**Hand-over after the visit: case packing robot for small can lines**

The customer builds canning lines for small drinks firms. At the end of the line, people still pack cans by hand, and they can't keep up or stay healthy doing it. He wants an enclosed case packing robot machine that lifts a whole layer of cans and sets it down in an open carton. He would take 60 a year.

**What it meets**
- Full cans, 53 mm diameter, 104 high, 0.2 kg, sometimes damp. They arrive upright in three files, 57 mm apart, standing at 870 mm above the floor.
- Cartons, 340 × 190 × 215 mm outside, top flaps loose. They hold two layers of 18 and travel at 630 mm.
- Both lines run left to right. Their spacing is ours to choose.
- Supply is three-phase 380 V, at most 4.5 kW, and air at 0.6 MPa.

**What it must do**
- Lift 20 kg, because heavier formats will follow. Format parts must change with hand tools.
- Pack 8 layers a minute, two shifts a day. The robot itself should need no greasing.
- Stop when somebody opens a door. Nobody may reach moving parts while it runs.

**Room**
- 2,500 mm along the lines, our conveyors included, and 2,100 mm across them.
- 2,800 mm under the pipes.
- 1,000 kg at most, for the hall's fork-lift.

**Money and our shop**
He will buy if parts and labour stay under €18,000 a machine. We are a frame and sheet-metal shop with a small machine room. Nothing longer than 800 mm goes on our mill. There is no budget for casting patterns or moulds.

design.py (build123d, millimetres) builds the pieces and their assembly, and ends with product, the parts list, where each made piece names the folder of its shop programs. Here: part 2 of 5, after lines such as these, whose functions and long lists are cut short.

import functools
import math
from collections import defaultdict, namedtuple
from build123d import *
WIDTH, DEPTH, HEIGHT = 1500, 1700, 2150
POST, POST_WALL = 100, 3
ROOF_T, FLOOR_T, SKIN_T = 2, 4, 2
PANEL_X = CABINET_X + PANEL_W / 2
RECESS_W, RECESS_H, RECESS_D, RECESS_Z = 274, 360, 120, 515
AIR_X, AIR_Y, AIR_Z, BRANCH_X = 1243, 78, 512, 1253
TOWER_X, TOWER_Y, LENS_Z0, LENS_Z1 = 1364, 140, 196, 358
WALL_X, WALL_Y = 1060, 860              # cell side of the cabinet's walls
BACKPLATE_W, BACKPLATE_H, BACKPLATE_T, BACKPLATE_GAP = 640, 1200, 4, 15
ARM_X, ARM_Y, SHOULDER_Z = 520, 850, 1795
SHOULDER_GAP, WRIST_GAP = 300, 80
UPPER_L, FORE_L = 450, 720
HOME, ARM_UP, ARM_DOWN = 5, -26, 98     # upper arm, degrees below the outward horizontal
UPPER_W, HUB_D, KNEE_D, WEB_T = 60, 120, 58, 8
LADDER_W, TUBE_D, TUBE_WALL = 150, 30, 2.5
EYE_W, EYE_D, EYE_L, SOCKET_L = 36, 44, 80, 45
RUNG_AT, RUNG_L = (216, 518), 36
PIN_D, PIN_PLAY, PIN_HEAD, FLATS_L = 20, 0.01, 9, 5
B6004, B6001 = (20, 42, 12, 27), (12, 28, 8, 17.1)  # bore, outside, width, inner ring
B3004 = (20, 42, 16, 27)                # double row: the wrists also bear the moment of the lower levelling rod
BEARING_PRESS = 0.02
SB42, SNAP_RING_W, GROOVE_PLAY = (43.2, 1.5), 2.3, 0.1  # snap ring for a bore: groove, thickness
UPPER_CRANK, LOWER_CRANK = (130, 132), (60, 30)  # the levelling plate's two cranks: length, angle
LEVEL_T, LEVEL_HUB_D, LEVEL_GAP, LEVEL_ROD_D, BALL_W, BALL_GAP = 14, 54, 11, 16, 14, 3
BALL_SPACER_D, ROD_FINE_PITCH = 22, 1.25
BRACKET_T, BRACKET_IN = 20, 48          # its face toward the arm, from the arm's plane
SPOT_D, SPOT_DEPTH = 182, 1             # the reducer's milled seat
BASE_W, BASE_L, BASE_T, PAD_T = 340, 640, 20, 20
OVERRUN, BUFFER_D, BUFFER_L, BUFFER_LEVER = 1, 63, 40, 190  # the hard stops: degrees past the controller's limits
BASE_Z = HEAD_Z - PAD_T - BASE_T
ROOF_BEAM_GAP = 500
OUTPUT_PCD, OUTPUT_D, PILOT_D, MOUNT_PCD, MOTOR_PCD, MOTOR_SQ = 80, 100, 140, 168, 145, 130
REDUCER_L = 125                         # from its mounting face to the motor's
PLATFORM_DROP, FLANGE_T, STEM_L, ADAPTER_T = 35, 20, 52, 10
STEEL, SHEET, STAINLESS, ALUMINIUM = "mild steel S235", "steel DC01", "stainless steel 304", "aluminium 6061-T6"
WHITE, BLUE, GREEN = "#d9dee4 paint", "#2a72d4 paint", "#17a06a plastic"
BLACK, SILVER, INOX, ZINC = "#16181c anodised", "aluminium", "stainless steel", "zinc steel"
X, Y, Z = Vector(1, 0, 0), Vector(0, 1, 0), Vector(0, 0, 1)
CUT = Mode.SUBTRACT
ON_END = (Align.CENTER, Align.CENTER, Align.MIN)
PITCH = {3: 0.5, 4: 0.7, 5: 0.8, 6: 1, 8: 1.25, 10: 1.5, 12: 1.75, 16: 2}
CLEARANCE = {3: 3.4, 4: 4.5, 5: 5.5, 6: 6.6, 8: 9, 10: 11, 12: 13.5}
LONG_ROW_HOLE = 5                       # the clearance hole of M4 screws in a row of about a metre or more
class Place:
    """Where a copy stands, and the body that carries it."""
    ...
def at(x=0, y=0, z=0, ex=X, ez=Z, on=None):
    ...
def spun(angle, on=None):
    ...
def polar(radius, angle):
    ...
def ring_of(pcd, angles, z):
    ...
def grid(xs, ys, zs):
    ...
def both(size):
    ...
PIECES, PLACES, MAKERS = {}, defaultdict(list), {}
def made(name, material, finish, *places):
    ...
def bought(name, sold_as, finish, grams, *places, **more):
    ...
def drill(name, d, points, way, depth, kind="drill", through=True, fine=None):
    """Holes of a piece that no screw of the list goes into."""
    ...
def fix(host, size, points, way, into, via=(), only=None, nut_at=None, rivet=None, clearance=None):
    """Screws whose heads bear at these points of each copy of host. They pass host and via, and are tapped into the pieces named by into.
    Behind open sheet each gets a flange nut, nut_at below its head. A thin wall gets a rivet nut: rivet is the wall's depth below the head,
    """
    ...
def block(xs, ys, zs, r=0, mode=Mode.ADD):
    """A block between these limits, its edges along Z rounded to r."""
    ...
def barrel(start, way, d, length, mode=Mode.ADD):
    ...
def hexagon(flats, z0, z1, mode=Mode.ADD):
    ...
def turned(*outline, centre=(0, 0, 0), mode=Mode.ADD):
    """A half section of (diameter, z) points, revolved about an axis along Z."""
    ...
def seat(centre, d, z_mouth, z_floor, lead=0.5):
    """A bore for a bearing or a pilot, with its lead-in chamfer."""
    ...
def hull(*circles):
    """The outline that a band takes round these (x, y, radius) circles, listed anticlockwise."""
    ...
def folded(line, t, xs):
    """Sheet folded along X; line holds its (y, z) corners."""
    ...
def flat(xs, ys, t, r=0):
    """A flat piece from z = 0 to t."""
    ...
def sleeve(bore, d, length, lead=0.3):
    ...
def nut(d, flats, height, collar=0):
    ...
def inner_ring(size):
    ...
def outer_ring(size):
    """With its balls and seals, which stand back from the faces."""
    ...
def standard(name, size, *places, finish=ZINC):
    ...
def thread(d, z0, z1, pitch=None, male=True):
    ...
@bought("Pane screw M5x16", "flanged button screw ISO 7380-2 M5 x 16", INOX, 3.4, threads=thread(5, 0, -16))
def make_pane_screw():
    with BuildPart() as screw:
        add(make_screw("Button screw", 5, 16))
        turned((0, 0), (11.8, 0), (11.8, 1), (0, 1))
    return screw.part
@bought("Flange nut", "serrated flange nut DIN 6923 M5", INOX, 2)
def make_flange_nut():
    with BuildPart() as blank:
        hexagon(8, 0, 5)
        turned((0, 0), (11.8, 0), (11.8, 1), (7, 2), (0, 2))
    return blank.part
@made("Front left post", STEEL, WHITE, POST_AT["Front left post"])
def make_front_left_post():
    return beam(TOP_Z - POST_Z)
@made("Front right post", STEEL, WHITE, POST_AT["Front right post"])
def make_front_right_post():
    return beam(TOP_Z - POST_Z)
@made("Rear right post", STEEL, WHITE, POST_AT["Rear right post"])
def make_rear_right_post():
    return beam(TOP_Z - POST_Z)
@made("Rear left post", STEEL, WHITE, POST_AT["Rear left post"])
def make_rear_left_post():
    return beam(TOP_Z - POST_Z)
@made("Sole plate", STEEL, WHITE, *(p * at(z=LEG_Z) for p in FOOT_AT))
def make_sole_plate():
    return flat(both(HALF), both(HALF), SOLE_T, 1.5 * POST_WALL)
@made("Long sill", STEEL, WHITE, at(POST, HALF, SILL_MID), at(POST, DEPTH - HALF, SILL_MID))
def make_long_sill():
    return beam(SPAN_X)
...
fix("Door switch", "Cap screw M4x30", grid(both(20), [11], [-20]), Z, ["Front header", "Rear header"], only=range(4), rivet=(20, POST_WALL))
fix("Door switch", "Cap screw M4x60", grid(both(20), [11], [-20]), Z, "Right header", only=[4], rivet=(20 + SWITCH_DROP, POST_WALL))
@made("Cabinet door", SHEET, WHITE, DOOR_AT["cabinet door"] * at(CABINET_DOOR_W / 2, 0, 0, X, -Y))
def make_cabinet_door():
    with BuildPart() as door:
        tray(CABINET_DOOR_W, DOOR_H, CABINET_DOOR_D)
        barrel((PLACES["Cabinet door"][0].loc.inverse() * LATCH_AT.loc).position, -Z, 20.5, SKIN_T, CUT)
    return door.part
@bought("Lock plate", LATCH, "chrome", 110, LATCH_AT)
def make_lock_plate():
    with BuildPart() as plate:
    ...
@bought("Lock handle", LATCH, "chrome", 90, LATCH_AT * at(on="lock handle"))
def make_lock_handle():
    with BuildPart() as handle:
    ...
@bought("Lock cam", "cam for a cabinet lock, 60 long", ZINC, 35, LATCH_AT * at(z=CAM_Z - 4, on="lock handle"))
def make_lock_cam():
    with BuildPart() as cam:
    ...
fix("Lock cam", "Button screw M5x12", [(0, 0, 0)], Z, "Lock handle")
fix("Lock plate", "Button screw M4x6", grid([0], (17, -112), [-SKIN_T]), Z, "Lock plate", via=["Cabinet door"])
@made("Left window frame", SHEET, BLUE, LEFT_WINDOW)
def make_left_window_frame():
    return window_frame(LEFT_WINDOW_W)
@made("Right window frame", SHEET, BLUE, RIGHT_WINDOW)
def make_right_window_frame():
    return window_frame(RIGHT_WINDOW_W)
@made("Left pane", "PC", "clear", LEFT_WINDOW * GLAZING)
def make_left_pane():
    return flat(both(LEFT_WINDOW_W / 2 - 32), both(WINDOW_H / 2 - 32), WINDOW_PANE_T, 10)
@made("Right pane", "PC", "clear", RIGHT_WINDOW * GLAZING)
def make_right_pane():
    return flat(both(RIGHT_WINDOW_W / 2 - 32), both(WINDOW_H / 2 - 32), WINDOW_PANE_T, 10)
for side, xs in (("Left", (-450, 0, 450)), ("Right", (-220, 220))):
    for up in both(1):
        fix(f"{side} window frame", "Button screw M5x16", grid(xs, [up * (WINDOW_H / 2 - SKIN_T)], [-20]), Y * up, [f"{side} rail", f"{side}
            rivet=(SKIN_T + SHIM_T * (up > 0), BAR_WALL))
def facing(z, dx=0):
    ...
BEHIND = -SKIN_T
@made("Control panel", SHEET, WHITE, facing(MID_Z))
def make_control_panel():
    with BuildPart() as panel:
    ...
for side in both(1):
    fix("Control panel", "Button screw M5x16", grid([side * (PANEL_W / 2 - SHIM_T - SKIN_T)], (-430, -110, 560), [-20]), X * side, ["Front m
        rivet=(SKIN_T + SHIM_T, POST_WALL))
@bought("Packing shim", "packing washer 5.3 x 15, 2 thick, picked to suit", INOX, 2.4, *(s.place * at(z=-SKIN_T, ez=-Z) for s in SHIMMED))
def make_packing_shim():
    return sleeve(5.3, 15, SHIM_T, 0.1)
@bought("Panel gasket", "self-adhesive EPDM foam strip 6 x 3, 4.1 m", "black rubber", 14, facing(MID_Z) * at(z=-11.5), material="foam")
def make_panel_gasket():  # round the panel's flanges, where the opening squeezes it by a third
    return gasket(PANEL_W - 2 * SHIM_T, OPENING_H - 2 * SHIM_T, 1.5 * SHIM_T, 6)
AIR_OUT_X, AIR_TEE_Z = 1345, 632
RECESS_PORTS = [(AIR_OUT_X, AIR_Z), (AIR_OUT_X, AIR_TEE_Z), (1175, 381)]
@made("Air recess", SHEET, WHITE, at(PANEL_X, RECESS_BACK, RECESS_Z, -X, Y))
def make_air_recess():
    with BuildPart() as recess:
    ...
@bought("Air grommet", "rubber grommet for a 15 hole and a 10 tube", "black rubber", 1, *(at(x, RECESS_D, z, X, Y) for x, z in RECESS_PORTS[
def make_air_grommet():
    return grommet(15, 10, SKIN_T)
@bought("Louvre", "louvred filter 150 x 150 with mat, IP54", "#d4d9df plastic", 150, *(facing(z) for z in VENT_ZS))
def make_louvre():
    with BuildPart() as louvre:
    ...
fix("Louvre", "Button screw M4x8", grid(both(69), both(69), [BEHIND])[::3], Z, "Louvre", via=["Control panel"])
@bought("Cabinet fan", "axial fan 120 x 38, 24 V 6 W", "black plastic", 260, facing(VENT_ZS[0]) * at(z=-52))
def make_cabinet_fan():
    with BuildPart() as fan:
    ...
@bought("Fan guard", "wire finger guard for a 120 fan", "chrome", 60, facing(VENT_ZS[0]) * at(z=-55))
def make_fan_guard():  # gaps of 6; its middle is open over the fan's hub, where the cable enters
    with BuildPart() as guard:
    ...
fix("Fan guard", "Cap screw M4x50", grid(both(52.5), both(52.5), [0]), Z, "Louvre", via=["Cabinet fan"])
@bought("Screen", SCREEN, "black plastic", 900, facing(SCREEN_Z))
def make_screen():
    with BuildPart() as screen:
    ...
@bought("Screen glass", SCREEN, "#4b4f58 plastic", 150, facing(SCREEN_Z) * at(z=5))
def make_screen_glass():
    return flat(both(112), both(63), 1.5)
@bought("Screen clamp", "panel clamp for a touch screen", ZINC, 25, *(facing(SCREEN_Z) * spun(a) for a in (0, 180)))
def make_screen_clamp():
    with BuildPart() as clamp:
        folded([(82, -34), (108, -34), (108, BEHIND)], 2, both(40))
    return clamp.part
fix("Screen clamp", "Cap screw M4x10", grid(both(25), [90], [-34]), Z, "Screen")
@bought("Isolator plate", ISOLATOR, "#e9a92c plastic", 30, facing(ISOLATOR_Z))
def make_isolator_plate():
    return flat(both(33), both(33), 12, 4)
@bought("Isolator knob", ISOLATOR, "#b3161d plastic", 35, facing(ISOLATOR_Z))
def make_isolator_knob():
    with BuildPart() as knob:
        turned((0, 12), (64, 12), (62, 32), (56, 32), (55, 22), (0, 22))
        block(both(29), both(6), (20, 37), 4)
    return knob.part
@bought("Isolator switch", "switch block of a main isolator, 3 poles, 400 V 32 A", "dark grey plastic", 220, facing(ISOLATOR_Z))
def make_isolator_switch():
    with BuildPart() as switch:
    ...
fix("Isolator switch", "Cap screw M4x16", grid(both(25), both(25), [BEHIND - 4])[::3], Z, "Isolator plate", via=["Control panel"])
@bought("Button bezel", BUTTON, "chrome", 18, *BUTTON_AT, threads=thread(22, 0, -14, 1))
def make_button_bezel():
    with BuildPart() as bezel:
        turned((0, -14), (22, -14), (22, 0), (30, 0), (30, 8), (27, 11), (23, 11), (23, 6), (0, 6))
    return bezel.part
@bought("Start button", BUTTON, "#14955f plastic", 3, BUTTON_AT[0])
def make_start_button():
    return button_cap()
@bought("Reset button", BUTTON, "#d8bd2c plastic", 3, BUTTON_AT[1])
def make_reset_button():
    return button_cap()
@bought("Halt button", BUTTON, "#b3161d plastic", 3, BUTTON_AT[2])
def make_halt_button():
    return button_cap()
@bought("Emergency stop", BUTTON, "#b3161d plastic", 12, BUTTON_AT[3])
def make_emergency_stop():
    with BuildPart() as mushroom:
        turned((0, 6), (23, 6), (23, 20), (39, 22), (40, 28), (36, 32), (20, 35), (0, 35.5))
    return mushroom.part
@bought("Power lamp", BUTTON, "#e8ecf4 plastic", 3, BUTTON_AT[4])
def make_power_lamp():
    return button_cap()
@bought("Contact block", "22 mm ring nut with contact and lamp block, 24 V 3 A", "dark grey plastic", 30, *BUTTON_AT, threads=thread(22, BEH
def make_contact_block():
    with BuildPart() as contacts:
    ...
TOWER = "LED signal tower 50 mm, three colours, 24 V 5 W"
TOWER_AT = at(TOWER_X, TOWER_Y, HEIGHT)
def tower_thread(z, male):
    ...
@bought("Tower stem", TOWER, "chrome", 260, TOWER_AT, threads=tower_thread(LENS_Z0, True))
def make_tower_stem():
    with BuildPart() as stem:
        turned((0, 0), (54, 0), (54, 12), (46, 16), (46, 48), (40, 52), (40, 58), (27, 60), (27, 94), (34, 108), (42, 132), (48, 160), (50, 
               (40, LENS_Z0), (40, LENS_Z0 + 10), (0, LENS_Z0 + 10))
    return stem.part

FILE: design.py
@bought("Tower lens", TOWER, "#dfe6f5 plastic", 140, TOWER_AT, threads=tower_thread(LENS_Z0, False) + tower_thread(LENS_Z1, True))
def make_tower_lens():
    with BuildPart() as lens:
        turned((0, LENS_Z0 + 12), (40, LENS_Z0 + 12), (40, LENS_Z0), (50, LENS_Z0), (50, LENS_Z1), (40, LENS_Z1), (40, LENS_Z1 + 10), (0, LENS_Z1 + 10))
    return lens.part


@bought("Tower cap", TOWER, "chrome", 30, TOWER_AT, threads=tower_thread(LENS_Z1, False))
def make_tower_cap():
    with BuildPart() as cap:
        turned((0, LENS_Z1 + 12), (40, LENS_Z1 + 12), (40, LENS_Z1), (50, LENS_Z1), (48, LENS_Z1 + 18), (40, LENS_Z1 + 23), (0, LENS_Z1 + 24))
    return cap.part


fix("Tower stem", "Cap screw M4x10", ring_of(36, (30, 150, 270), -ROOF_T), Z, "Tower stem", via=["Roof"])

# Air preparation, about the port axis of the filter-regulator; the supply plugs into the elbow at the left
AIR_SET = "air preparation set G3/8, 1 MPa: slide valve, filter-regulator with gauge, lubricator"
AIR_AT = at(AIR_X, AIR_Y, AIR_Z)
OILER_X, AIR_BODY, AIR_WALL = 62, 52, RECESS_D - AIR_Y
LATCH_W, LATCH_ZS = 18, (-54, -32)


@bought("Air unit", AIR_SET, "#a9aaa6 paint", 900, AIR_AT)
def make_air_unit():
    with BuildPart() as unit:
        for x in (0, OILER_X):
            block((x - AIR_BODY / 2, x + AIR_BODY / 2), both(AIR_BODY / 2 - 2), (-30, 30), 4)
            turned((0, -128), (30, -128), (43, -118), (43, -42), (47, -40), (47, -30), (0, -30), centre=(x, 0, 0))
            with Locations((x, 0, -108)), PolarLocations(22, 4, 45):
                Box(6, 8, 62, align=ON_END, mode=CUT)  # sight slots in the bowl guard
            block((x - LATCH_W / 2, x + LATCH_W / 2), (-AIR_BODY / 2, -19), LATCH_ZS, mode=CUT)
        block((20, 42), (-18, AIR_WALL), both(22))
        block((8, 54), (AIR_WALL - 8, AIR_WALL), both(22))
        turned((0, 30), (22, 30), (22, 36), (15, 38), (14, 52), (0, 54), centre=(OILER_X, 0, 0))
        barrel((-48, 0, 0), X, 18, 156)
        barrel((AIR_OUT_X - AIR_X, -9, 0), Y, 18, 34)
    return unit.part


@bought("Air unit cover", AIR_SET, "#1c3fb0 plastic", 8, *(AIR_AT * at(x, 2 - AIR_BODY / 2, 0, X, -Y) for x in (0, OILER_X)))
def make_air_unit_cover():
    return flat(both(20), both(28), 2, 2)


@bought("Bowl latch", AIR_SET, "black plastic", 2, *(AIR_AT * at(x) for x in (0, OILER_X)))
def make_bowl_latch():
    with BuildPart() as latch:
        block(both(LATCH_W / 2), (1 - AIR_BODY / 2, -19), LATCH_ZS, 1)
    return latch.part


@bought("Regulator knob", AIR_SET, "black plastic", 40, AIR_AT)
def make_regulator_knob():
    with BuildPart() as knob:
        turned((0, 30), (50, 30), (48, 40), (36, 44), (36, 58), (40, 60), (38, 94), (34, 97), (0, 97))
    return knob.part


@bought("Drain cock", AIR_SET, "black plastic", 5, AIR_AT)
def make_drain_cock():
    with BuildPart() as cock:
        turned((0, -128), (18, -128), (18, -138), (12, -139), (12, -147), (0, -147))
    return cock.part


GAUGE_AT = AIR_AT * at(-4, -AIR_BODY / 2, 0, X, -Y)


@bought("Gauge", AIR_SET, "black paint", 60, GAUGE_AT)
def make_gauge():
    with BuildPart() as gauge:
        turned((0, 0), (16, 0), (16, 6), (44, 6), (45, 27), (37, 27), (37, 23), (0, 23))
        with Locations(Location((0, 0, 23), (0, 0, 50))):
            Box(28, 1.6, 3, align=ON_END)  # needle
    return gauge.part


@bought("Gauge dial", AIR_SET, "white plastic", 2, GAUGE_AT)
def make_gauge_dial():
    with BuildPart() as dial:
        barrel((0, 0, 23), Z, 37, 1)
        with Locations(Location((0, 0, 23), (0, 0, 50))):
            Box(28, 1.6, 3, align=ON_END, mode=CUT)
        with Locations((0, 0, 23.6)), PolarLocations(16.2, 11, -45, 297):
            Box(3, 0.7, 1, align=ON_END, mode=CUT)
    return dial.part


@bought("Slide valve", AIR_SET, "#1b74b8 paint", 70, AIR_AT * at(-48, 0, 0, Y, -X))
def make_slide_valve():
    with BuildPart() as valve:
        turned((0, 0), (20, 0), (20, 4), (30, 5), (30, 11), (26, 13), (26, 27), (30, 29), (30, 35), (20, 36), (20, 42), (0, 42))
    return valve.part


@bought("Inlet elbow", AIR_SET, "#c9ccd0 plastic", 30, AIR_AT * at(-90))
def make_inlet_elbow():
    with BuildPart() as elbow:
        barrel((0, 0, 0), -X, 19, 24)
        barrel((-22, 11, 0), -Y, 22, 46)
        barrel((-22, -35, 0), Y, 12, 20, CUT)
    return elbow.part


fix("Air unit", "Cap screw M5x10", grid((14, 48), [AIR_WALL + SKIN_T], [0]), -Y, "Air unit", via=["Air recess"])


@bought("Air branch", "push-in branch fitting for 10 mm tube, wall mounted", "#b9bec6 plastic", 60, at(BRANCH_X, AIR_Y, AIR_TEE_Z))
def make_air_branch():
    with BuildPart() as branch:
        barrel((-28, 0, 0), X, 19, 56)
        barrel((0, 0, 0), X, 11, AIR_OUT_X - BRANCH_X)
        barrel((0, 0, 0), Z, 15, 26)
        barrel((AIR_OUT_X - BRANCH_X, -10, 0), Y, 21, 35)
        block((-16, 16), (0, AIR_WALL), both(7))
    return branch.part


fix("Air branch", "Cap screw M4x10", grid(both(10), [AIR_WALL + SKIN_T], [0]), -Y, "Air branch", via=["Air recess"])

GUARD_AT = at(RECESS_PORTS[2][0], RECESS_D, RECESS_PORTS[2][1], X, -Y)
PRESSURE_SWITCH = "digital pressure switch 1 MPa, 24 V, with wall bracket"


@bought("Pressure switch", PRESSURE_SWITCH, "white plastic", 90, GUARD_AT)
def make_pressure_switch():
    with BuildPart() as switch:
        block(both(28), both(20), (0, 62), 2)
        block(both(25), both(21), (8, 59), mode=CUT)
        block(both(15), both(15), (40, 94), 2)
        block(both(11), (-3, 11), (93, 94), mode=CUT)
    return switch.part


@bought("Pressure display", PRESSURE_SWITCH, "black plastic", 2, GUARD_AT * at(z=93))
def make_pressure_display():
    return flat(both(11), (-3, 11), 1)


@bought("Pressure key", PRESSURE_SWITCH, "dark grey plastic", 0.1, *(GUARD_AT * at(x, -9, 94) for x in (-8, 0, 8)))
def make_pressure_key():
    return flat(both(3), both(2), 1, 1)


fix("Pressure switch", "Cap screw M4x8", grid(both(18), [0], [BEHIND]), Z, "Pressure switch", via=["Air recess"])

# ---------------------------------------------------------------- switchgear on the backplate: x toward the back, y up, z toward the door
PLATE_AT = at(WALL_X + SKIN_T + BACKPLATE_GAP + BACKPLATE_T, 470, 1340, Y, X)
PLATE_SCREWS = grid(both(BACKPLATE_W / 2 - 14), (-584, 0, 584), [0])
DUCT_YS, DUCT_X, DUCT_W, DUCT_H, DUCT_PITCH = (560, 340, 120, -240, -540), 260, 40, 56, 20
RAIL_YS, DRIVE_Y = (450, 230, -470), -60


@made("Backplate", STEEL, ZINC, PLATE_AT * at(z=-BACKPLATE_T))
def make_backplate():
    return flat(both(BACKPLATE_W / 2), both(BACKPLATE_H / 2), BACKPLATE_T, 8)


@bought("Backplate spacer", "steel spacer 5.3 x 12 x 15", ZINC, 11, *(PLATE_AT * at(*(p - Z * (BACKPLATE_T + BACKPLATE_GAP))) for p in PLATE_SCREWS))
def make_backplate_spacer():
    return sleeve(5.3, 12, BACKPLATE_GAP)


fix("Backplate", "Cap screw M5x30", [p + Z * BACKPLATE_T for p in PLATE_SCREWS], -Z, "Flange nut", via=["Cabinet wall"], nut_at=BACKPLATE_T + BACKPLATE_GAP + SKIN_T)


@bought("Top hat rail", "top-hat rail EN 60715, 35 x 7.5 x 500", ZINC, 170, *(PLATE_AT * at(-30, y) for y in RAIL_YS))
def make_top_hat_rail():
    with BuildPart() as rail:
        block(both(250), both(17.5), (6.5, 7.5))
        block(both(250), both(13.5), (0, 7.5))
        block(both(250), both(12.5), (1, 7.5), mode=CUT)
    return rail.part


fix("Top hat rail", "Button screw M4x6", grid(both(235), [0], [1]), -Z, "Backplate")


def duct(length):
    with BuildPart() as channel:
        block(both(length / 2), both(DUCT_W / 2), (0, DUCT_H))
        block(both(length / 2), both(DUCT_W / 2 - 1.5), (2, DUCT_H), mode=CUT)
        with Locations((0, 0, 7)), GridLocations(DUCT_PITCH, 0, length // DUCT_PITCH - 1, 1):
            Box(11, DUCT_W, DUCT_H, align=ON_END, mode=CUT)
    return channel.part


@bought("Wire duct", "slotted PVC wire duct 40 x 56 x 520", "grey plastic", 190, *(PLATE_AT * at(-20, y) for y in DUCT_YS))
def make_wire_duct():
    return duct(520)


@bought("Riser duct", "slotted PVC wire duct 40 x 56 x 1160", "grey plastic", 420, PLATE_AT * at(DUCT_X, 0, 0, Y))
def make_riser_duct():
    return duct(1160)


fix("Wire duct", "Button screw M4x6", grid(both(200), [0], [2]), -Z, "Backplate")
fix("Riser duct", "Button screw M4x6", grid(both(480), [0], [2]), -Z, "Backplate", clearance=LONG_ROW_HOLE)

# What clips on the rails: row, places along it, and width, height and depth
CLIPPED = {"Main breaker": (0, [-220], 54, 84, 72), "Control breaker": (0, [-160], 36, 84, 72), "Contactor": (0, [20, 100], 56, 84, 92),
           "Power supply": (0, [-80], 64, 124, 114), "Safety relay": (1, [160], 46, 100, 112), "Motion controller": (1, [-160], 130, 100, 90),
           "Input output module": (1, [-40], 90, 100, 76), "Brake relay": (1, [40, 80], 28, 80, 70), "Terminal strip": (2, [-40], 400, 56, 56),
           "Conveyor breaker": (0, [160], 54, 84, 72), "Fuse module": (1, [120], 30, 90, 76)}
# What is screwed to the plate: places, and width, height and depth
SCREWED = {"Servo drive": ([(-200, DRIVE_Y), (-80, DRIVE_Y)], 90, 190, 185), "Conveyor inverter": ([(40, DRIVE_Y), (140, DRIVE_Y)], 70, 140, 130),
           "Mains filter": ([(100, -330)], 60, 100, 70)}


def gear_places(name):
    spots = SCREWED[name][0] if name in SCREWED else [(x, RAIL_YS[CLIPPED[name][0]]) for x in CLIPPED[name][1]]
    return [PLATE_AT * at(x, y) for x, y in spots]


def rail_module(name, poles):
    """A housing whose foot clips behind the rail's edges, with a row of terminal screws at top and bottom."""
    w, h, depth = CLIPPED[name][2:]
    with BuildPart() as module:
        block(both(w / 2), both(h / 2), (4, max(0.75 * depth, 54)))
        block(both(w / 2), both(h / 4), (4, depth))
        block(both(w / 2), both(17), (4, 6.5), mode=CUT)
        block(both(w / 2), both(17.5), (6.5, 7.5), mode=CUT)
        with Locations((0, 0, max(0.75 * depth, 54))), GridLocations(w / poles, 0.76 * h, poles, 2):
            Hole(2.2, 4)
    return module.part


def plate_module(name, fins=0):
    w, h, depth = SCREWED[name][1:]
    with BuildPart() as module:
        block(both(w / 2), both(h / 2 + 14), (0, 3), 3)
        block(both(w / 2), both(h / 2), (0, depth), 2)
        if fins:
            with Locations((0, -h / 4, depth)), GridLocations(0, 9, 1, fins):
                Box(w - 20, 4, 4, mode=CUT)
            block(both(w / 2 - 12), (h / 2 - 40, h / 2 - 16), (depth - 1, depth), mode=CUT)  # display
    return module.part


@bought("Main breaker", "circuit breaker 3 poles C20, 400 V", "white plastic", 360, *gear_places("Main breaker"))
def make_main_breaker():
    return rail_module("Main breaker", 3)


@bought("Control breaker", "circuit breaker 2 poles C6, 400 V", "white plastic", 240, *gear_places("Control breaker"))
def make_control_breaker():
    return rail_module("Control breaker", 2)


@bought("Conveyor breaker", "circuit breaker 3 poles C6, 400 V", "white plastic", 360, *gear_places("Conveyor breaker"))
def make_conveyor_breaker():
    return rail_module("Conveyor breaker", 3)


@bought("Fuse module", "electronic fuse 24 V, four channels of 4 A", "dark grey plastic", 160, *gear_places("Fuse module"))
def make_fuse_module():
    return rail_module("Fuse module", 2)


@bought("Contactor", "safety contactor 400 V 25 A, coil 24 V", "dark grey plastic", 520, *gear_places("Contactor"))
def make_contactor():
    return rail_module("Contactor", 4)


@bought("Power supply", "power supply 380 V to 24 V 10 A, 240 W", SILVER, 1000, *gear_places("Power supply"))
def make_power_supply():
    return rail_module("Power supply", 4)


@bought("Safety relay", "two-channel safety relay 24 V with delayed contacts and manual reset", "yellow plastic", 300, *gear_places("Safety relay"))
def make_safety_relay():
    return rail_module("Safety relay", 4)


@bought("Motion controller", "motion PLC 24 V 12 W, EtherCAT and TCP/IP", "dark grey plastic", 600, *gear_places("Motion controller"))
def make_motion_controller():
    return rail_module("Motion controller", 8)


@bought("Input output module", "PLC module 24 V, 32 inputs and 16 outputs", "dark grey plastic", 300, *gear_places("Input output module"))
def make_input_output_module():
    return rail_module("Input output module", 8)


@bought("Brake relay", "relay with socket, 24 V 8 A", "orange plastic", 80, *gear_places("Brake relay"))
def make_brake_relay():
    return rail_module("Brake relay", 2)


@bought("Terminal strip", "terminal strip with earth terminals, 500 V 32 A", "grey plastic", 700, *gear_places("Terminal strip"))
def make_terminal_strip():
    return rail_module("Terminal strip", 20)


@bought("Servo drive", "servo drive 380 V 2 kW, 8.4 A rated, 21 A peak, separate control supply, safe torque off, encoder battery", "dark grey plastic", 2300, *gear_places("Servo drive"))
def make_servo_drive():
    return plate_module("Servo drive", 7)


@bought("Conveyor inverter", "inverter 380 V 0.4 kW, 1.5 A", "dark grey plastic", 900, *gear_places("Conveyor inverter"))
def make_conveyor_inverter():
    return plate_module("Conveyor inverter", 5)


@bought("Mains filter", "EMC filter 3 phases, 400 V 20 A", SILVER, 800, *gear_places("Mains filter"))
def make_mains_filter():
    return plate_module("Mains filter")


# The resistors run hot, and stand high on the steel back wall, away from the ducts; their thermal switches drop the contactors
@bought("Braking resistor", "braking resistor 50 ohm 200 W in an aluminium case, with thermal switch", SILVER, 600,
        *(at(PANEL_X + dx, WALL_Y - SKIN_T, 1880, X, -Y) for dx in (14, 104)))
def make_braking_resistor():
    with BuildPart() as resistor:
        block(both(30), both(82), (0, 3), 3)
        block(both(30), both(66), (0, 30), 2)
    return resistor.part


fix("Braking resistor", "Cap screw M5x12", grid([0], both(74), [3]), -Z, "Flange nut", via=["Cabinet back"], nut_at=3 + SKIN_T)

for unit, (_, w, h, _) in SCREWED.items():
    fix(unit, "Cap screw M4x8", [(side * (w / 2 - 8), side * (h / 2 + 7), 3) for side in both(1)], -Z, "Backplate")


@bought("Cable entry", "cable entry plate with 11 rubber grommets and strain relief", "black plastic", 110, UPPER_ENTRY, LOWER_ENTRY, MAINS_ENTRY)
def make_cable_entry():
    with BuildPart() as entry:
        block(both(ENTRY_L / 2), both(ENTRY_W / 2), (0, 8), 6)
        with GridLocations(ENTRY_PITCH, 0, ENTRY_WAYS, 1):
            Hole(7.5)
    return entry.part


ENTRY_HOLES = grid(both(ENTRY_L / 2 - 8), [0], [8])
fix("Cable entry", "Cap screw M5x16", ENTRY_HOLES, -Z, "Flange nut", via=["Cabinet wall"], only=[0, 1], nut_at=8 + SKIN_T)
fix("Cable entry", "Cap screw M5x20", ENTRY_HOLES, -Z, "Floor", only=[2], rivet=(8, FLOOR_T))

# Frame, control panel and cabinet door each have an earth stud; the backplate is earthed through the rail of the terminal strip
TAB_AT, TAB_HOLE_Z = [facing(1700) * at(0, 0, BEHIND, X, -Z), DOOR_AT["cabinet door"] * at(70, SKIN_T, -250, -Z, Y)], 18
EARTH_AT = [at(WALL_X + SKIN_T, 300, 660, Z, X), *(p * at(0, 0, TAB_HOLE_Z, X, -Y) for p in TAB_AT)]
drill("Cabinet wall", CLEARANCE[6], [(WALL_AT.loc.inverse() * EARTH_AT[0].loc).position], Z, SKIN_T)


@made("Earth tab", SHEET, WHITE, *TAB_AT)
def make_earth_tab():
    with BuildPart() as tab:
        folded([(0, 28), (0, 0), (30, 0)], SKIN_T, both(30))
    return tab.part


drill("Earth tab", CLEARANCE[6], [(0, 0, TAB_HOLE_Z)], Y, SKIN_T)


@bought("Earth stud", "earth stud M6 x 16 with serrated head", "brass", 6, *(p * at(z=-SKIN_T) for p in EARTH_AT), threads=thread(6, 0, 16))
def make_earth_stud():
    with BuildPart() as stud:
        turned((0, -1), (13, -1), (13, 0), (6, 0), (6, 15.5), (5, 16), (0, 16))
        hexagon(10, -5, -1)
    return stud.part


@bought("Earth lock washer", "serrated lock washer DIN 6798 A 6.4", ZINC, 0.35, *EARTH_AT)
def make_earth_lock_washer():
    return sleeve(6.4, 11, 0.7, 0.1)


@bought("Earth lug", "ring cable lug M6 for 6 mm2", "brass", 3, *(p * at(z=0.7) for p in EARTH_AT))
def make_earth_lug():
    with BuildPart() as lug:
        extrude(hull((0, 0, 6), (12, 0, 2)), 1, dir=Z)
        barrel((10, 0, 3.2), X, 6, 12)
        barrel((0, 0, 0), Z, 6.4, 1, CUT)
    return lug.part


EARTH_CLIP_AT = [at(WIDTH - 70, POST, 830, -Z, Y), TAB_AT[1] * at(80, -4)]  # on each side of the cabinet door's hinges


@bought("Earth clip", "self-adhesive stand-off clamp for a 5 cable", "black plastic", 3, *EARTH_CLIP_AT)
def make_earth_clip():
    with BuildPart() as clip:
        block(both(14), both(14), (0, 2), 3)
        block(both(5), both(5), (0, TAB_HOLE_Z + 6), 1)
        barrel((-5, 0, TAB_HOLE_Z), X, 5, 10, CUT)
    return clip.part


@standard("Earth nut", "ISO4032 M6", *(p * at(z=1.7) for p in EARTH_AT))
def make_earth_nut():
    return nut(6, 10, 5.2)


# ---------------------------------------------------------------- arm: each link lies along x, its pins along z
SHOULDER = Vector(-SHOULDER_GAP / 2, SHOULDER_Z)  # (y from the middle of the cell, z) on the front side
ELBOW = SHOULDER + polar(UPPER_L, 180 + HOME)
WRIST = Vector(-WRIST_GAP / 2, ELBOW.Y - math.sqrt(FORE_L ** 2 - (ELBOW.X + WRIST_GAP / 2) ** 2))
FORE_ANGLE = math.degrees(math.atan2(WRIST.Y - ELBOW.Y, WRIST.X - ELBOW.X))
SIDES = {"front": at(ARM_X, ARM_Y, 0, Y, X), "rear": at(ARM_X, ARM_Y, 0, -Y, -X)}
FRONT = SIDES["front"]
SHOULDER_AT = [side * at(*SHOULDER) for side in SIDES.values()]
UPPER_AT = [side * at(*SHOULDER) * spun(180 + HOME, f"{name} upper arm") for name, side in SIDES.items()]
FORE_AT = [side * at(*ELBOW) * spun(FORE_ANGLE, f"{name} forearm") for name, side in SIDES.items()]
PLATFORM_AT = FRONT * at(0, WRIST.Y, on="platform")
BRACKET_Z = -BRACKET_IN - BRACKET_T
MOUNT_Z = BRACKET_Z + SPOT_DEPTH         # the reducer's mounting face
OUTPUT_Z = -UPPER_W / 2 + 4              # its output face, in the arm's pilot bore
BRACKET_AT, DRIVE_AT = ([p * at(z=z) for p in SHOULDER_AT] for z in (BRACKET_Z, MOUNT_Z))
MOTOR_AT = [p * at(z=-REDUCER_L) for p in DRIVE_AT]
ROTORS = [at(on=f"{name} rotor") for name in SIDES]
BRACKET_TOP, BRACKET_XS, BRACKET_R = BASE_Z + SPOT_DEPTH - SHOULDER_Z, (-160, 115), 96
ANCHOR = polar(*UPPER_CRANK)             # the upper rod's pins, from shoulder and elbow
HORN = polar(*LOWER_CRANK)               # the lower rod's, from elbow and wrist

# Each bracket is bolted and dowelled to its seat on the base. Both seats are milled in one clamping, and so are a bracket's top edge, bore and reducer seat;
# a milled bar ties their lower ends. The base slides along X in its slots, to set the head over the row of cans
BASE_AT = at(ARM_X, ARM_Y, BASE_Z)
BASE_BOLTS, BASE_SHIFT, WASHER_T = grid(both(140), both(ROOF_BEAM_GAP / 2 + 12), [0]), 8, 2.5
BASE_HOLDING_HOLES = grid(both(110), both(120), [0])
EDGE_AT = [p * at(0, BRACKET_TOP, BRACKET_T / 2, X, Y) for p in BRACKET_AT]  # on the top edges, z up
EDGE_SCREW_XS, EDGE_DOWEL_XS, DOWEL_D, DOWEL_L = (-45, 0, 45, 100), (-100, 72), 8, 20
# A bracket's second dowel enters a slot that points at the first
DOWEL_SLOT, DOWEL_SLOT_DEPTH = (2, DOWEL_D + 0.03), 12  # between centres, width
TIE_AT = Vector(SHOULDER_GAP / 2, -BUFFER_LEVER)


def within(owner, place):
    """A place in the coordinates of another."""
    return Place(owner.loc.inverse()) * place


def dowel_hole(name, point, way):
    drill(name, DOWEL_D, [point], way, DOWEL_L / 2, "ream", False)


@made("Arm base", STEEL, "black paint", BASE_AT)
def make_arm_base():
    with BuildPart() as base:
        block(both(BASE_W / 2), both(BASE_L / 2), (0, BASE_T), 12)
        block(both(30), both(200), (0, BASE_T), 20, CUT)
        with BuildSketch(), Locations(BASE_BOLTS):
            SlotCenterToCenter(2 * BASE_SHIFT, 14.5)
        extrude(amount=BASE_T, mode=CUT)
        with BuildSketch(), Locations([tuple(within(BASE_AT, p).point(sum(BRACKET_XS) / 2, 0, 0))[:2] for p in EDGE_AT]):
            RectangleRounded(BRACKET_T + 6, BRACKET_XS[1] - BRACKET_XS[0] + 10, 7)
        extrude(amount=SPOT_DEPTH, mode=CUT)
        with BuildSketch(), Locations([tuple(within(BASE_AT, p).point(EDGE_DOWEL_XS[1], 0, 0))[:2] for p in EDGE_AT]):
            SlotCenterToCenter(*DOWEL_SLOT, rotation=90)
        extrude(amount=DOWEL_SLOT_DEPTH, mode=CUT)
    return base.part


drill("Arm base", CLEARANCE[6], BASE_HOLDING_HOLES, Z, BASE_T)
fix("Arm base", "Hex bolt M12x40", [p - Z * WASHER_T for p in BASE_BOLTS], Z, "Base pad")
fix("Arm base", "Cap screw M10x35", [within(BASE_AT, p).point(x, 0, BASE_T - SPOT_DEPTH) for p in EDGE_AT for x in EDGE_SCREW_XS], -Z, "Drive bracket")


@standard("Base washer", "ISO7089 M12", *(BASE_AT * at(*(p - Z * WASHER_T)) for p in BASE_BOLTS))
def make_base_washer():
    return sleeve(13, 24, WASHER_T, 0.1)


@made("Drive bracket", STEEL, "black paint", *BRACKET_AT)
def make_drive_bracket():
    with BuildPart() as bracket:
        with BuildSketch() as outline:
            add(hull((0, 0, BRACKET_R), (TIE_AT.X, TIE_AT.Y, 38), (BRACKET_XS[1] - 10, BRACKET_TOP - 30, 10), (BRACKET_XS[0] + 10, BRACKET_TOP - 30, 10)))
            with Locations((BRACKET_XS[0], BRACKET_TOP)):
                Rectangle(BRACKET_XS[1] - BRACKET_XS[0], 30, align=(Align.MIN, Align.MAX))
        extrude(outline.sketch, BRACKET_T, dir=Z)
        barrel((0, 0, 0), Z, SPOT_D, SPOT_DEPTH, CUT)
        seat((0, 0), PILOT_D + 0.04, SPOT_DEPTH, BRACKET_T, 1)
    return bracket.part


HOLDING_HOLES = [Vector(-100, 60), Vector(90, -110), Vector(70, 150)]  # it is screwed down by these while it is milled
drill("Drive bracket", CLEARANCE[6], HOLDING_HOLES, Z, BRACKET_T)
for x in EDGE_DOWEL_XS:
    drill("Drive bracket", DOWEL_D, [(x, BRACKET_TOP, BRACKET_T / 2)], -Y, DOWEL_L / 2 + 2, through=False)  # reamed to its floor
for edge in EDGE_AT:
    dowel_hole("Arm base", within(BASE_AT, edge).point(EDGE_DOWEL_XS[0], 0, 0), Z)


REDUCER = "two-stage planetary reducer 35:1, size 140, flange output on tapered roller bearings, 3 arcmin, 550 Nm"
OUTPUT_L = OUTPUT_Z - MOUNT_Z
DOWEL_AT = polar(OUTPUT_PCD / 2, 0)
HUB_SCREW = Vector(17, 6, 20 - REDUCER_L)

@bought("Reducer housing", REDUCER, "#8d9196 paint", 8200, *DRIVE_AT)
def make_reducer_housing():
    with BuildPart() as housing:
        turned((0, 32), (132, 32), (PILOT_D, 28), (PILOT_D, 0), (179, 0), (179, -10), (138, -10), (138, -37), (132, -40), (100, -40), (100, -95), (0, -95))
        block(both(MOTOR_SQ / 2), both(MOTOR_SQ / 2), (-REDUCER_L, -95), 16)
        turned((0, 32), (OUTPUT_D + 0.2, 32), (OUTPUT_D + 0.2, 24), (118.2, 24), (118.2, 3.9), (90.2, 3.9), (90.2, -34), (50.2, -34), (50.2, -70),
               (60, -70), (60, 7 - REDUCER_L), (110.05, 7 - REDUCER_L), (110.05, -REDUCER_L), (0, -REDUCER_L), mode=CUT)
        barrel(HUB_SCREW, Y, 13, MOTOR_SQ, CUT)
    return housing.part


@bought("Reducer output", REDUCER, "steel", 4600, *(p * at(z=MOUNT_Z) for p in UPPER_AT))
def make_reducer_output():
    with BuildPart() as carrier:
        turned((0, OUTPUT_L - 6), (50, OUTPUT_L - 6), (50, OUTPUT_L), (OUTPUT_D - 2, OUTPUT_L), (OUTPUT_D, OUTPUT_L - 1), (OUTPUT_D, 23.9), (118, 23.9),
               (118, 4), (90, 4), (90, -33.9), (24.2, -33.9), (24.2, -8), (0, -8))
    return carrier.part


dowel_hole("Reducer output", DOWEL_AT + Z * OUTPUT_L, -Z)


@bought("Reducer input", REDUCER, "steel", 900, *(p * rotor for p, rotor in zip(DRIVE_AT, ROTORS)))
def make_reducer_input():
    with BuildPart() as sun:
        turned((0, -9), (24, -9), (24, -34.1), (50, -34.1), (50, 10 - REDUCER_L), (22, 10 - REDUCER_L), (22, 57 - REDUCER_L), (0, 57 - REDUCER_L))
        block(both(3), (0, 13.8), (10 - REDUCER_L, 55 - REDUCER_L), mode=CUT)
        block((0, 25), both(0.75), (10 - REDUCER_L, 34 - REDUCER_L), mode=CUT)  # the hub is slit, and clamps the motor's shaft
        barrel(HUB_SCREW, -Y, 6.6, HUB_SCREW.Y, CUT)
        barrel(HUB_SCREW, Y, 11, 20, CUT)
    return sun.part


fix("Reducer input", "Cap screw M6x16", [HUB_SCREW], -Y, "Reducer input")
fix("Reducer housing", "Cap screw M6x25", ring_of(MOUNT_PCD, range(0, 360, 30), -10), Z, "Drive bracket")

SERVO = "AC servo motor 130 frame, 380 V 2 kW, 3000 rpm, 6.4 Nm rated, 19 Nm peak, 24 V brake, 23-bit absolute encoder"
POWER_PLUG, ENCODER_PLUG = Vector(52, 108, -48), Vector(36, 88, -192)  # where the cables leave


@bought("Servo stator", SERVO, "black paint", 7300, *MOTOR_AT)
def make_servo_stator():
    with BuildPart() as motor:
        block(both(MOTOR_SQ / 2), both(MOTOR_SQ / 2), (-14, 0), 14)
        turned((0, 0), (110, 0), (110, 5), (108, 6), (0, 6))
        for size, z0, z1 in ((MOTOR_SQ - 2, -128, -14), (MOTOR_SQ - 6, -131, -128), (MOTOR_SQ - 2, -172, -131)):  # stator, seam, brake
            with BuildSketch(Plane.XY.offset(z0)) as section:
                Rectangle(size, size)
                chamfer(section.vertices(), 36)
            extrude(amount=z1 - z0)
        turned((0, -172), (112, -172), (110, -208), (100, -214), (0, -214))  # encoder cap
        for plug, d in ((POWER_PLUG, 34), (ENCODER_PLUG, 22)):
            barrel((0, 50, plug.Z), Y, d, plug.Y - 50 + d / 2)
            barrel((0, plug.Y, plug.Z), X, d - 4, plug.X)
        turned((0, 6), (25.1, 6), (25.1, -24), (66, -24), (66, -122), (25.1, -122), (25.1, -136), (90, -136), (90, -146), (25.1, -146),
               (25.1, -184), (46, -184), (46, -192), (0, -192), mode=CUT)
    return motor.part


@bought("Servo rotor", SERVO, "steel", 2300, *(p * rotor for p, rotor in zip(MOTOR_AT, ROTORS)))
def make_servo_rotor():
    with BuildPart() as rotor:  # shaft, magnets, brake disc and encoder disc
        turned((0, 55), (21, 55), (22, 54.5), (22, 8), (25, 8), (25, -24.1), (65, -24.1), (65, -121.9), (25, -121.9), (25, -137), (88, -137), (88, -145),
               (25, -145), (25, -186), (44, -186), (44, -190), (0, -190))
        block(both(3), (0, 13.5), (14, 52))  # key 6 x 6, DIN 6885
    return rotor.part


fix("Servo stator", "Cap screw M8x30", ring_of(MOTOR_PCD, (45, 135, 225, 315), -14), Z, "Reducer housing")


# Hard stops: a rib of each upper arm meets a buffer, which takes the 400 J of full speed with the rated load in 16 mm, or 5 degrees.
# The levelling rods still clear reducer and roof there
BUFFER = "polyurethane buffer 63 x 40, 90 Shore A, bonded to a steel plate with an M10 stud, 440 J at 16 mm"
TAPER = math.degrees(math.asin((HUB_D - KNEE_D) / 2 / UPPER_L))
POST_W, POST_T, POST_L, POST_SCREW, TIE_W, TIE_SCREW, STUD_L = 50, 35, 80, 13, 60, 17, 18
POST_SCREW_OFF = 6                      # toward the buffer, the side on which a blow lifts the post
POST_ON_BRACKET = spun(180 + ARM_UP - OVERRUN + TAPER) * at(BUFFER_LEVER, -HUB_D / 2 - BUFFER_L - POST_T / 2)
TIE_BAR_AT = BRACKET_AT[0] * at(TIE_AT.X, TIE_AT.Y, BRACKET_T)
BUFFER_POST_AT = [p * POST_ON_BRACKET * at(z=BRACKET_T) for p in BRACKET_AT]
BUFFER_AT = [p * at(0, POST_T / 2, BRACKET_IN, X, Y) for p in BUFFER_POST_AT] + [TIE_BAR_AT * at(side * TIE_W / 2, 0, BRACKET_IN, Y, X * side) for side in both(1)]


@made("Buffer post", "steel C45", "blackened steel", *BUFFER_POST_AT)
def make_buffer_post():
    return flat(both(POST_W / 2), both(POST_T / 2), POST_L)


@made("Tie bar", ALUMINIUM, BLACK, TIE_BAR_AT)
def make_tie_bar():
    return flat(both(TIE_W / 2), both(TIE_W / 2), 2 * BRACKET_IN)


drill("Buffer post", 10, [(0, POST_T / 2, BRACKET_IN)], -Y, STUD_L + 3, "tap", False)
for side in both(1):
    drill("Tie bar", 10, [(side * TIE_W / 2, 0, BRACKET_IN)], -X * side, STUD_L + 3, "tap", False)
fix("Drive bracket", "Cap screw M12x45", [POST_ON_BRACKET.point(x, POST_SCREW_OFF, 0) for x in both(POST_SCREW)] + [TIE_AT + Y * y for y in both(TIE_SCREW)], Z, ["Buffer post", "Tie bar"])


@bought("Buffer stud", BUFFER, ZINC, 85, *BUFFER_AT, threads=thread(10, 0, -STUD_L))
def make_buffer_stud():
    with BuildPart() as stud:
        turned((0, -STUD_L), (8.8, -STUD_L), (10, 0.6 - STUD_L), (10, 0), (BUFFER_D, 0), (BUFFER_D, 3), (0, 3))
    return stud.part


@bought("Arm buffer", BUFFER, "black rubber", 135, *BUFFER_AT, material="rubber")
def make_arm_buffer():
    with BuildPart() as buffer:
        turned((0, 3), (BUFFER_D, 3), (BUFFER_D, BUFFER_L - 2), (BUFFER_D - 4, BUFFER_L), (0, BUFFER_L))
    return buffer.part


def bearing_bore(centre, size, width):
    """One bore for two bearings, which are pressed in from both sides against snap rings."""
    for side in both(1):
        seat(centre, size[1] - BEARING_PRESS, side * width / 2, 0)


def ring_grooves(name, ring, xs, zs):
    """zs: the middles of the grooves."""
    width = ring[1] + GROOVE_PLAY
    drill(name, ring[0], grid(xs, [0], [z + width / 2 for z in zs]), -Z, width, "groove", False)


def snap_ring(ring):
    with BuildPart() as clip:
        Cylinder(ring[0] / 2 - 0.02, ring[1])
        Cylinder(ring[0] / 2 - SNAP_RING_W, ring[1], mode=CUT)
        block((0, ring[0]), both(4), both(ring[1]), mode=CUT)
    return clip.part


def snap_ring_zs(size):
    return both(UPPER_W / 2 - size[2] - SB42[1] / 2)


def bearing_zs(size):
    return -UPPER_W / 2, UPPER_W / 2 - size[2]


HUB_FLOOR, HUB_PLAY = -4, 0.15          # the pilot's play lets the dowel find its hole in the reducer


@made("Upper arm", ALUMINIUM, BLACK, *UPPER_AT)
def make_upper_arm():
    with BuildPart() as arm:
        extrude(hull((0, 0, HUB_D / 2), (UPPER_L, 0, KNEE_D / 2)), UPPER_W / 2, both=True)
        inside = lambda x: HUB_D / 2 + (KNEE_D - HUB_D) / 2 * x / UPPER_L - 7
        for x0, x1 in ((68, 182), (206, 308), (316, 412)):
            with BuildSketch() as bay:
                Polygon((x0, -inside(x0)), (x1, -inside(x1)), (x1, inside(x1)), (x0, inside(x0)), align=None)
                fillet(bay.vertices(), 11)
            for side in both(1):
                extrude(Pos(Z=side * WEB_T / 2) * bay.sketch, UPPER_W / 2, dir=Z * side, mode=CUT)
            with BuildSketch(), Locations(((x0 + x1) / 2, 0)):
                SlotOverall(x1 - x0 - 28, round(2 * inside(x1) - 22))
            extrude(amount=WEB_T, both=True, mode=CUT)
        seat((0, 0), OUTPUT_D + HUB_PLAY, -UPPER_W / 2, OUTPUT_Z)
        seat((0, 0), 102, UPPER_W / 2, HUB_FLOOR)
        barrel((0, 0, OUTPUT_Z), Z, 50, UPPER_W, CUT)
        bearing_bore((UPPER_L, 0), B6004, UPPER_W)
    return arm.part


fix("Upper arm", "Cap screw M8x35", ring_of(OUTPUT_PCD, range(30, 360, 30), HUB_FLOOR), -Z, "Reducer output")
ring_grooves("Upper arm", SB42, [UPPER_L], snap_ring_zs(B6004))
drill("Upper arm", DOWEL_D, [DOWEL_AT + Z * OUTPUT_Z], Z, 12, "ream", False)

# Forearms: two tubes, four eyes and two rungs, bonded in a jig
LEGS = both(LADDER_W / 2)
TUBE_START = EYE_L - SOCKET_L
GLUE = 0.1


@made("Forearm eye", ALUMINIUM, BLACK, *(fore * p for fore in FORE_AT for z in LEGS for p in (at(z=z), at(FORE_L, 0, z, -X, -Z))))
def make_forearm_eye():
    with BuildPart() as eye:
        with BuildSketch() as outline:
            add(hull((0, 0, EYE_D / 2), (EYE_L + 20, 0, 19)))
            with Locations((EYE_L, 0)):
                Rectangle(80, 80, align=(Align.MIN, Align.CENTER), mode=CUT)
        extrude(amount=EYE_W / 2, both=True)
        for side in both(1):
            seat((0, 0), PIN_D, side * EYE_W / 2, 0)
        barrel((TUBE_START, 0, 0), X, TUBE_D + GLUE, SOCKET_L, CUT)
    return eye.part


@made("Forearm tube", ALUMINIUM, BLACK, *(fore * at(TUBE_START, 0, z) for fore in FORE_AT for z in LEGS))
def make_forearm_tube():
    with BuildPart() as tube:
        with BuildSketch(Plane.YZ):
            Circle(TUBE_D / 2)
            Circle(TUBE_D / 2 - TUBE_WALL, mode=CUT)
        extrude(amount=FORE_L - 2 * TUBE_START)
    return tube.part


@made("Forearm rung", ALUMINIUM, BLACK, *(fore * at(x, 0, 0, Z, X) for fore in FORE_AT for x in RUNG_AT))
def make_forearm_rung():
    with BuildPart() as rung:
        with BuildSketch() as outline:
            Rectangle(LADDER_W, 16)
            with Locations([(x, 0) for x in LEGS]):
                Circle(TUBE_D / 2 + 4)
            fillet(outline.vertices().filter_by_position(Axis.X, -LADDER_W / 2, LADDER_W / 2), 12)
            with Locations([(x, 0) for x in LEGS]):
                Circle((TUBE_D + GLUE) / 2, mode=CUT)
        extrude(amount=RUNG_L / 2, both=True)
    return rung.part


# A spring pin through each socket backs up the bond
CROSS_PIN_X, CROSS_PIN_D = 60, 5
drill("Forearm eye", CROSS_PIN_D, [(CROSS_PIN_X, 0, EYE_W / 2)], -Z, EYE_W)
drill("Forearm tube", CROSS_PIN_D, grid((CROSS_PIN_X - TUBE_START, FORE_L - CROSS_PIN_X - TUBE_START), [0], [TUBE_D / 2]), -Z, TUBE_D)

@bought("Cross pin", "slotted spring pin ISO 8752 5 x 36", "blackened steel", 3, *(p * at(CROSS_PIN_X, 0, -EYE_W / 2) for p in PLACES["Forearm eye"]))
def make_cross_pin():
    return sleeve(3, CROSS_PIN_D, EYE_W, 0.4)


# The four main pivots, and a fifth pair of bearings for the levelling plate on the front elbow's pin.
# Each pin, its head on the left, and its nut, at 100 Nm, clamp eyes, spacers and inner rings into one stack
PIVOTS = [(FRONT * at(sign * p.X, p.Y, on=f"{name} forearm"), carrier or f"{name} upper arm")
          for p, carrier in ((ELBOW, None), (WRIST, "platform")) for name, sign in (("front", 1), ("rear", -1))]
PIVOT_AT = [p for p, _ in PIVOTS]
EYE_IN, EYE_OUT = LADDER_W / 2 - EYE_W / 2, LADDER_W / 2 + EYE_W / 2
LEVEL_MID = -EYE_OUT - LEVEL_GAP - UPPER_W / 2
LEVEL_Z = LEVEL_MID - LEVEL_T / 2        # left face of the levelling plate's web and of the horn
HUBS = PIVOTS + [(PIVOT_AT[0] * at(z=LEVEL_MID), "levelling plate")]
ELBOW_HUBS, WRIST_HUBS = HUBS[:2] + HUBS[4:], HUBS[2:4]
SPACER_BORE, LAND = PIN_D + 0.1, B6004[3]
PIN_SHORT, PIN_THREAD_L, PIN_RELIEF = 4, 31, 4  # the shoulder ends inside the eye
Pin = namedtuple("Pin", "grip head flats")
# A pivot pin's head spreads 31 kN over 640 mm2 of the aluminium eye; the elbow pin's bears on an inner ring
PINS = {"Pivot pin": Pin(2 * EYE_OUT, 35.5, 30), "Elbow pin": Pin(EYE_OUT - LEVEL_MID + UPPER_W / 2, LAND, 22)}


def pivot_pin(grip, head, flats):
    """Hardened and ground; the head bears at z = 0."""
    d, end = PIN_D - PIN_PLAY, grip - PIN_SHORT
    with BuildPart() as pin:
        turned((0, -PIN_HEAD), (head - 1, -PIN_HEAD), (head, 0.5 - PIN_HEAD), (head, 0), (d, 0), (d, end - 1), (d - 2, end), (13, end), (13, end + PIN_RELIEF),
               (16, end + PIN_RELIEF), (16, end + PIN_THREAD_L - 1.5), (13, end + PIN_THREAD_L), (0, end + PIN_THREAD_L))
        for side in both(1):
            block((side * flats / 2, side * head), both(head), (-PIN_HEAD, FLATS_L - PIN_HEAD), mode=CUT)
    return pin.part


@made("Pivot pin", "alloy steel 42CrMo4", "steel", *(p * at(z=-EYE_OUT) for p in PIVOT_AT[1:]))
def make_pivot_pin():
    return pivot_pin(*PINS["Pivot pin"])


@made("Elbow pin", "alloy steel 42CrMo4", "steel", PIVOT_AT[0] * at(z=LEVEL_MID - UPPER_W / 2))
def make_elbow_pin():
    return pivot_pin(*PINS["Elbow pin"])


for pin, (grip, _, _) in PINS.items():
    PIECES[pin]["threads"] = thread(16, grip - PIN_SHORT + PIN_RELIEF, grip - PIN_SHORT + PIN_THREAD_L)


@made("Pivot spacer", ALUMINIUM, BLACK, *(p * at(z=side * EYE_IN, ez=-Z * side) for p in PIVOT_AT for side in both(1)))
def make_pivot_spacer():  # bonded to its eye on the pins of the forearm's jig; its nose leads the fork over the bearings
    length = EYE_IN - UPPER_W / 2
    with BuildPart() as spacer:
        turned((SPACER_BORE, 0), (43, 0), (44, 0.5), (44, length - 4), (40, length - 2), (LAND + 4, length - 2), (LAND, length), (SPACER_BORE, length))
    return spacer.part


def bearing_spacer(size):  # its collar passes the snap rings, and keeps it within 2 of the axis until the pin's nose picks it up
    length, collar = UPPER_W - 2 * size[2], 38
    with BuildPart() as spacer:
        half = [(SPACER_BORE, 0), (LAND - 0.6, 0), (LAND, 0.3), (LAND, length / 2 - 9), (collar, length / 2 - 3.5)]
        turned(*half, *((d, length - z) for d, z in reversed(half)))
    return spacer.part


@made("Bearing spacer", "free-cutting steel 11SMnPb30", "blackened steel", *(p * at(z=B6004[2] - UPPER_W / 2) for p, _ in ELBOW_HUBS))
def make_bearing_spacer():
    return bearing_spacer(B6004)


@made("Wrist spacer", "free-cutting steel 11SMnPb30", "blackened steel", *(p * at(z=B3004[2] - UPPER_W / 2) for p, _ in WRIST_HUBS))
def make_wrist_spacer():  # the second bearing is pressed on both its rings until it meets this
    return bearing_spacer(B3004)


@made("Plate spacer", "free-cutting steel 11SMnPb30", "blackened steel", PIVOT_AT[0] * at(z=-EYE_OUT - LEVEL_GAP))
def make_plate_spacer():
    with BuildPart() as spacer:
        turned((SPACER_BORE, 0), (LAND, 0), (LAND, 2), (35, 6), (35, LEVEL_GAP - 0.3), (34.4, LEVEL_GAP), (SPACER_BORE, LEVEL_GAP))
    return spacer.part


@bought("Pivot snap ring", "snap ring (circlip) for bores SB 42", "blackened steel", 3,
        *(p * at(z=z, on=carrier) for p, carrier in HUBS for z in snap_ring_zs(B3004 if carrier == "platform" else B6004)), material="spring steel", flexible=True)
def make_pivot_snap_ring():
    return snap_ring(SB42)


@standard("Pivot inner ring", "BEARING 6004", *(p * at(z=z) for p, _ in ELBOW_HUBS for z in bearing_zs(B6004)))
def make_pivot_inner_ring():
    return inner_ring(B6004)


@standard("Pivot outer ring", "BEARING 6004", *(p * at(z=z, on=carrier) for p, carrier in ELBOW_HUBS for z in bearing_zs(B6004)))
def make_pivot_outer_ring():
    return outer_ring(B6004)


WRIST_BEARING = "double-row angular contact ball bearing 3004-2RS, 20 x 42 x 16, 14.5 kN dynamic, 9.6 kN static"


@bought("Wrist inner ring", WRIST_BEARING, "steel", 30, *(p * at(z=z) for p, _ in WRIST_HUBS for z in bearing_zs(B3004)))
def make_wrist_inner_ring():
    return inner_ring(B3004)


@bought("Wrist outer ring", WRIST_BEARING, "steel", 60, *(p * at(z=z, on=carrier) for p, carrier in WRIST_HUBS for z in bearing_zs(B3004)))
def make_wrist_outer_ring():
    return outer_ring(B3004)


@standard("Pivot washer", "ISO7089 M16", *(p * at(z=EYE_OUT) for p in PIVOT_AT))
def make_pivot_washer():
    return sleeve(17, 30, 3, 0.1)


@standard("Pivot nut", "ISO7040 M16", *(p * at(z=EYE_OUT + 3) for p in PIVOT_AT))
def make_pivot_nut():
    return nut(16, 24, 14.8, 4.8)


# Two parallelograms in series keep the platform level
@made("Levelling plate", ALUMINIUM, BLACK, HUBS[-1][0] * at(on="levelling plate"))
def make_levelling_plate():  # both rods pull between its bearings, which lie 48 apart
    with BuildPart() as plate:
        extrude(hull((0, 0, LEVEL_HUB_D / 2 + 2), (HORN.X, HORN.Y, 14), (ANCHOR.X, ANCHOR.Y, 14)), LEVEL_T / 2, both=True)
        Cylinder(LEVEL_HUB_D / 2, UPPER_W)
        bearing_bore((0, 0), B6004, UPPER_W)
    return plate.part


ring_grooves("Levelling plate", SB42, [0], snap_ring_zs(B6004))

HORN_PIN = HORN - X * WRIST_GAP / 2      # from the middle of the platform
FLANGE_MID, FLANGE_HALF = -PLATFORM_DROP - FLANGE_T / 2, 52


@made("Platform horn", ALUMINIUM, BLACK, PLATFORM_AT * at(z=LEVEL_Z))
def make_platform_horn():
    with BuildPart() as horn:
        extrude(hull(*((x, FLANGE_MID, FLANGE_T / 2) for x in both(FLANGE_HALF - 10)), (HORN_PIN.X, HORN_PIN.Y, 14)), LEVEL_T, dir=Z)
    return horn.part


fix("Platform horn", "Cap screw M8x30", grid((-40, 0, 40), [FLANGE_MID], [0]), Z, "Tool flange")

UPPER_ROD_Z, LOWER_ROD_Z = LEVEL_Z + LEVEL_T + BALL_GAP + BALL_W / 2, LEVEL_Z - BALL_GAP - BALL_W / 2
UPPER_ROD = FRONT * at(*(SHOULDER + ANCHOR)) * at(z=UPPER_ROD_Z) * spun(180 + HOME, "upper rod")
LOWER_ROD = FRONT * at(*(ELBOW + HORN)) * at(z=LOWER_ROD_Z) * spun(FORE_ANGLE, "lower rod")
ROD_END_AT = [UPPER_ROD, UPPER_ROD * at(UPPER_L, 0, 0, -X, -Z), LOWER_ROD, LOWER_ROD * at(FORE_L, 0, 0, -X)]  # the screws point along +z
BALL_AT = [p * at(on=body) for p, body in zip(ROD_END_AT, ("frame", "levelling plate", "levelling plate", "platform"))]
ROD_END, ROD_START = "rod end bearing M10 male, maintenance free", 30
FINE_ROD_END = f"rod end bearing M10x{ROD_FINE_PITCH} male, maintenance free"


def levelling_rod(centres):
    with BuildPart() as rod:
        barrel((ROD_START, 0, 0), X, LEVEL_ROD_D, centres - 2 * ROD_START)
    return rod.part


@made("Upper rod", ALUMINIUM, BLACK, UPPER_ROD)
def make_upper_rod():
    return levelling_rod(UPPER_L)


@made("Lower rod", ALUMINIUM, BLACK, LOWER_ROD)
def make_lower_rod():
    return levelling_rod(FORE_L)


# A coarse and a fine end make each rod a differential screw: turned in place, it sets the platform level, by 0.25 of length a turn
for rod, centres in (("Upper rod", UPPER_L), ("Lower rod", FORE_L)):
    drill(rod, 10, [(ROD_START, 0, 0)], X, 24, "tap", False)
    drill(rod, 10, [(centres - ROD_START, 0, 0)], -X, 24, "tap", False, ROD_FINE_PITCH)


def rod_end():
    with BuildPart() as eye:
        Cylinder(14, 10.5)
        barrel((12, 0, 0), X, 10, 36)
        Sphere(9.55, mode=CUT)
    return eye.part


def rod_end_thread(pitch):
    return [{"male": True, "d": 10, "pitch": pitch, "from": [18, 0, 0], "to": [48, 0, 0]}]


def rod_end_ball():
    with BuildPart() as ball:
        Sphere(9.5)
        Cylinder(10, BALL_W, mode=Mode.INTERSECT)
        Cylinder(5.02, BALL_W, mode=CUT)
    return ball.part


@bought("Rod end", ROD_END, "blackened steel", 45, *ROD_END_AT[::2], threads=rod_end_thread(PITCH[10]))
def make_rod_end():
    return rod_end()


@bought("Rod end ball", ROD_END, "steel", 15, *BALL_AT[::2])
def make_rod_end_ball():
    return rod_end_ball()


@standard("Rod nut", "ISO4035 M10", *(p * at(ROD_START, 0, 0, Y, -X) for p in ROD_END_AT[::2]))
def make_rod_nut():
    return nut(10, 16, 5)


@bought("Fine rod end", FINE_ROD_END, "blackened steel", 45, *ROD_END_AT[1::2], threads=rod_end_thread(ROD_FINE_PITCH))
def make_fine_rod_end():
    return rod_end()


@bought("Fine rod end ball", FINE_ROD_END, "steel", 15, *BALL_AT[1::2])
def make_fine_rod_end_ball():
    return rod_end_ball()


@standard("Fine rod nut", f"ISO4035 M10x{ROD_FINE_PITCH}", *(p * at(ROD_START, 0, 0, Y, -X) for p in ROD_END_AT[1::2]))
def make_fine_rod_nut():
    return nut(10, 16, 5)


@made("Anchor spacer", "free-cutting steel 11SMnPb30", "blackened steel", BALL_AT[0] * at(z=BALL_W / 2))
def make_anchor_spacer():
    length = BRACKET_Z - UPPER_ROD_Z - BALL_W / 2
    with BuildPart() as spacer:
        turned((10.2, 0), (15, 0), (15, 4), (29, 18), (29, length - 0.5), (28, length), (10.2, length))
    return spacer.part


@made("Ball spacer", "free-cutting steel 11SMnPb30", "blackened steel", *(p * at(z=BALL_W / 2) for p in BALL_AT[1:]))
def make_ball_spacer():  # it spreads the clamp of the ball's screw, tightened to 45 Nm, over the aluminium
    return sleeve(10.2, BALL_SPACER_D, BALL_GAP)


fix("Rod end ball", "Cap screw M10x70", [(0, 0, -BALL_W / 2)], Z, "Drive bracket", only=[0])
fix("Rod end ball", "Cap screw M10x30", [(0, 0, -BALL_W / 2)], Z, "Levelling plate", only=[1])
fix("Fine rod end ball", "Cap screw M10x30", [(0, 0, -BALL_W / 2)], Z, ["Levelling plate", "Platform horn"])

PLATFORM_HALF = WRIST_GAP / 2 + KNEE_D / 2
